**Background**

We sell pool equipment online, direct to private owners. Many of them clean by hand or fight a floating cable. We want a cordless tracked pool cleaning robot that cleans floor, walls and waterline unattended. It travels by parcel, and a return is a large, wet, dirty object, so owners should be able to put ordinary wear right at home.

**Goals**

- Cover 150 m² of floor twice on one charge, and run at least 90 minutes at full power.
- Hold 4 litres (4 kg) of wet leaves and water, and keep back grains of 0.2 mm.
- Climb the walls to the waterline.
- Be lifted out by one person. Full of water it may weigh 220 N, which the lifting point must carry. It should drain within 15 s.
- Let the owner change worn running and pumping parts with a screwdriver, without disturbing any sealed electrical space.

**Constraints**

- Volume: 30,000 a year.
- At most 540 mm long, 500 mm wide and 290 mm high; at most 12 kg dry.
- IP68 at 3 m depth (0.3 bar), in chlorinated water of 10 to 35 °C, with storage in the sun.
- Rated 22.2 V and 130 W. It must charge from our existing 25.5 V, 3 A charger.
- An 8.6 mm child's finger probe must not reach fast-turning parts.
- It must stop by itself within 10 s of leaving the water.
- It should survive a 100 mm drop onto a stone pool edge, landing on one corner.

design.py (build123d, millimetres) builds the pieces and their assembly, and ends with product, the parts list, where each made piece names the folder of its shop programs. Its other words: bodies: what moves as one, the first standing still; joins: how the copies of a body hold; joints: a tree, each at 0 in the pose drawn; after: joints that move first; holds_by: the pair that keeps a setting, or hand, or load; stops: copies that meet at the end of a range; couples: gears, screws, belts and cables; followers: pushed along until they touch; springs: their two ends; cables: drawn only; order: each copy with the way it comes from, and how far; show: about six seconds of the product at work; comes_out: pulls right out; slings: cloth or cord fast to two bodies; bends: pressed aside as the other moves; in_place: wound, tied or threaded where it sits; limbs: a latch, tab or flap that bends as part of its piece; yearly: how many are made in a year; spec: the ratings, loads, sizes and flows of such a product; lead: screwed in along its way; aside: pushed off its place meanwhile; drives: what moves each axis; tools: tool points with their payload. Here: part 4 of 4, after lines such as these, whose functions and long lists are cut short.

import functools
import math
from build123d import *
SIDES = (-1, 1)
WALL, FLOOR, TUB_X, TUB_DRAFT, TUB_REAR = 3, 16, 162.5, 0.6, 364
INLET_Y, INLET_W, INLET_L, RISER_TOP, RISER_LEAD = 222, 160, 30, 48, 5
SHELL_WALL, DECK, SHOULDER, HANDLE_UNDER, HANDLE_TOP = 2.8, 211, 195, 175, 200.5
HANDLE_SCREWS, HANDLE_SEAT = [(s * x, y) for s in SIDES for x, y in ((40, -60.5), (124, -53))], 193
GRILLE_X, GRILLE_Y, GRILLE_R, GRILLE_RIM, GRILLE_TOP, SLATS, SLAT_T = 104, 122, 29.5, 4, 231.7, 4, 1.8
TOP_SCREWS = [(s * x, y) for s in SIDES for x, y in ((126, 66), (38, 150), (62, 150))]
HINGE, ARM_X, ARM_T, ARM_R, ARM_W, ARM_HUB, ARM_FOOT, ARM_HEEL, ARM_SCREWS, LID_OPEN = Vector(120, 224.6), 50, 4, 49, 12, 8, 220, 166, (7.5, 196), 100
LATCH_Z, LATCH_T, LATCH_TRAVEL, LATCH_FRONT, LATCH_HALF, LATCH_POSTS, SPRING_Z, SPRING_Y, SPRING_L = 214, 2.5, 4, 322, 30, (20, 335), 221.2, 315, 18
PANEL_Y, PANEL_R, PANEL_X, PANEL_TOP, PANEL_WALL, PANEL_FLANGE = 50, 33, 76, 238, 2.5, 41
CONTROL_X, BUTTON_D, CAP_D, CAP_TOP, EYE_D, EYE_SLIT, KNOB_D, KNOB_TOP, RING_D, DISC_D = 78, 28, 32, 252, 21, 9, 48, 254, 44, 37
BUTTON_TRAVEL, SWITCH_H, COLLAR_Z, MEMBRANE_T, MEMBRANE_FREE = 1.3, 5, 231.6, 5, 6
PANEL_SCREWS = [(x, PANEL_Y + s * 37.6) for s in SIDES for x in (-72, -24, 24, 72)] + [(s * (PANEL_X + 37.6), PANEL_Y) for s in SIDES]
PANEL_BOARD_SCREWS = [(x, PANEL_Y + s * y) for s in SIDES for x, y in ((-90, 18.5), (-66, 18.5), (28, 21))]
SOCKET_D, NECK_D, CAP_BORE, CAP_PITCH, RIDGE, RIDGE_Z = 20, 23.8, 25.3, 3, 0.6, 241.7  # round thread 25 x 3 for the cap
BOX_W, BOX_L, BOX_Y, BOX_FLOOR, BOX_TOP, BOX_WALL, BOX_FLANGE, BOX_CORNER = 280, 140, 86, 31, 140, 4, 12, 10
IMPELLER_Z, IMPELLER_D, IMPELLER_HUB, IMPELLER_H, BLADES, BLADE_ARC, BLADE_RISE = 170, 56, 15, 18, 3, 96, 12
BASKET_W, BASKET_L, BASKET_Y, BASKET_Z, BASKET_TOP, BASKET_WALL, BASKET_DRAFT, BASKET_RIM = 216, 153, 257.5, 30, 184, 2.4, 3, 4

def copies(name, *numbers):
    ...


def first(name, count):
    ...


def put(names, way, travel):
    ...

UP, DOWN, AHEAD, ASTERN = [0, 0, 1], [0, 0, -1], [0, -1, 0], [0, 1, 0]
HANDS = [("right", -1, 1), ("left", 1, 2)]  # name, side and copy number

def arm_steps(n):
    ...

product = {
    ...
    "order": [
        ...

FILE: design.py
        {"group": "top", "steps": [
            {"put": ["Lid-1"]}, *arm_steps(1), *arm_steps(2), put(first("Arm screw", 4), DOWN, 30),
            put("Latch spring-1", DOWN, 30), put("Latch-1", DOWN, 40), put(first("Latch washer", 2), DOWN, 20), put(first("Latch screw", 2), DOWN, 20),
            {"group": "hull", "steps": [
                {"put": ["Shell-1"]}, put("Handle plate-1", DOWN, 120), put(first("Handle screw", 4), DOWN, 30), *[put(f"Shell plug-{n}", [s, 0, 0], 15) for hand, s, n in HANDS],
                put([*first("Guide seal", 2), *copies("Gland seal", 2, 3)], DOWN, 10), put(first("Gland", 2), DOWN, 20), put(first("Gland nut", 2), UP, 15),
                {"group": "basket", "steps": [{"put": [*first("Long mesh", 2), *first("Short mesh", 2)]}, put("Basket-1", DOWN, 170),  # moulded round the meshes
                                              put("Basket lip-1", DOWN, 20), put("Inlet flap-1", UP, 140), put("Basket cover-1", UP, 25)]}, put("@basket", UP, 200)]},
            {**put("@hull", DOWN, 80), "aside": {"Latch-1": [0, -LATCH_TRAVEL, 0]}},
            {"group": "panel", "steps": [
                {"put": ["Panel-1"]}, put([*first("Light pipe", 2), "Socket seal-1"], UP, 20), put("Socket-1", UP, 20), put("Socket nut-1", DOWN, 30),
                put("Button-1", DOWN, 40), put("Membrane-1", DOWN, 40), put("Panel board-1", DOWN, 30), put(first("Panel board screw", len(PANEL_BOARD_SCREWS)), DOWN, 30), put("Panel seal-1", DOWN, 10),
                {"group": "knob", "steps": [{"put": ["Knob-1"]}, put("Magnet-1", DOWN, 10), *[put([f"Plunger-{n}", f"Plunger ball-{n}"], UP, 20) for n in (1, 2)], put("Light ring-1", UP, 15)]},
                put("@knob", UP, 20), put("Knob washer-1", UP, 15), put("Knob screw-1", UP, 20), put("Knob disc-1", UP, 15),
                {"group": "cap", "steps": [{"put": ["Cap-1"]}, put("Cap seal-1", DOWN, 15)]}, {**put("@cap", UP, 12), "lead": CAP_PITCH, "at": [CONTROL_X, PANEL_Y, RIDGE_Z]}]},
            put("@panel", UP, 30), put(first("Panel screw", len(PANEL_SCREWS)), DOWN, 30),
            put("Front cover-1", UP, 50), put(first("Top screw", len(TOP_SCREWS)), DOWN, 30), put(first("Grille", 2), UP, 30), put(first("Float", 2), DOWN, 30),
            {"put": ["Tether-1"], "in_place": "threaded"}]},  # its end is laid under the front cover's rim, and its eye buttoned on the cap
        put("@top", UP, 190), put(first("Shell screw", 6), DOWN, 80),
    ],
    "show": [
        {"move": {"mode knob": 90, "power button": BUTTON_TRAVEL}, "seconds": 0.6}, {"light": True, "seconds": 0.2}, {"move": {"power button": 0, "inlet flap": 50}, "seconds": 0.2},
        {"move": {"right wheel": 360, "left wheel": 360, "right impeller": 3600, "left impeller": 3600}, "seconds": 2.4, "steady": True},
        {"move": {"right wheel": 480, "left wheel": 240, "right impeller": 5040, "left impeller": 5040}, "seconds": 1, "steady": True},
        {"move": {"inlet flap": 0, "latch": LATCH_TRAVEL}, "seconds": 0.3}, {"move": {"lid": LID_OPEN}, "seconds": 0.9}, {"move": {"basket": 150}, "seconds": 0.9},
    ],
    "spec": {
        "grams": 10900, "size": [444, 480, None], "volts": 22.2, "watts": 130, "ip": 68,
        "loads": [  # full of water it weighs 220 N: lifted at the nose with its tail on the ground, then hanging by the handle
            *[{"on": "Shell-1", "newtons": force, "way": way, "at": [0, HANDLE_SCREWS[0][1], HANDLE_TOP]} for force, way in ((130, UP), (220, [0, -0.85, 0.53]))],
            {"in": "Box-1", "bar": 0.3}],  # 3 m of water, which presses from outside
        "flows": [  # the water passes the mesh between these two
            {"of": "water", "in": [0, INLET_Y, FLOOR], "out": [0, BASKET_Y, 120], "open": {"inlet flap": 50}, "bore": 20},
            *[{"of": "water", "in": [0, BOX_Y + BOX_L / 2, IMPELLER_Z], "out": [s * GRILLE_X, GRILLE_Y, GRILLE_TOP - 3], "bore": 6} for s in SIDES]]},
}
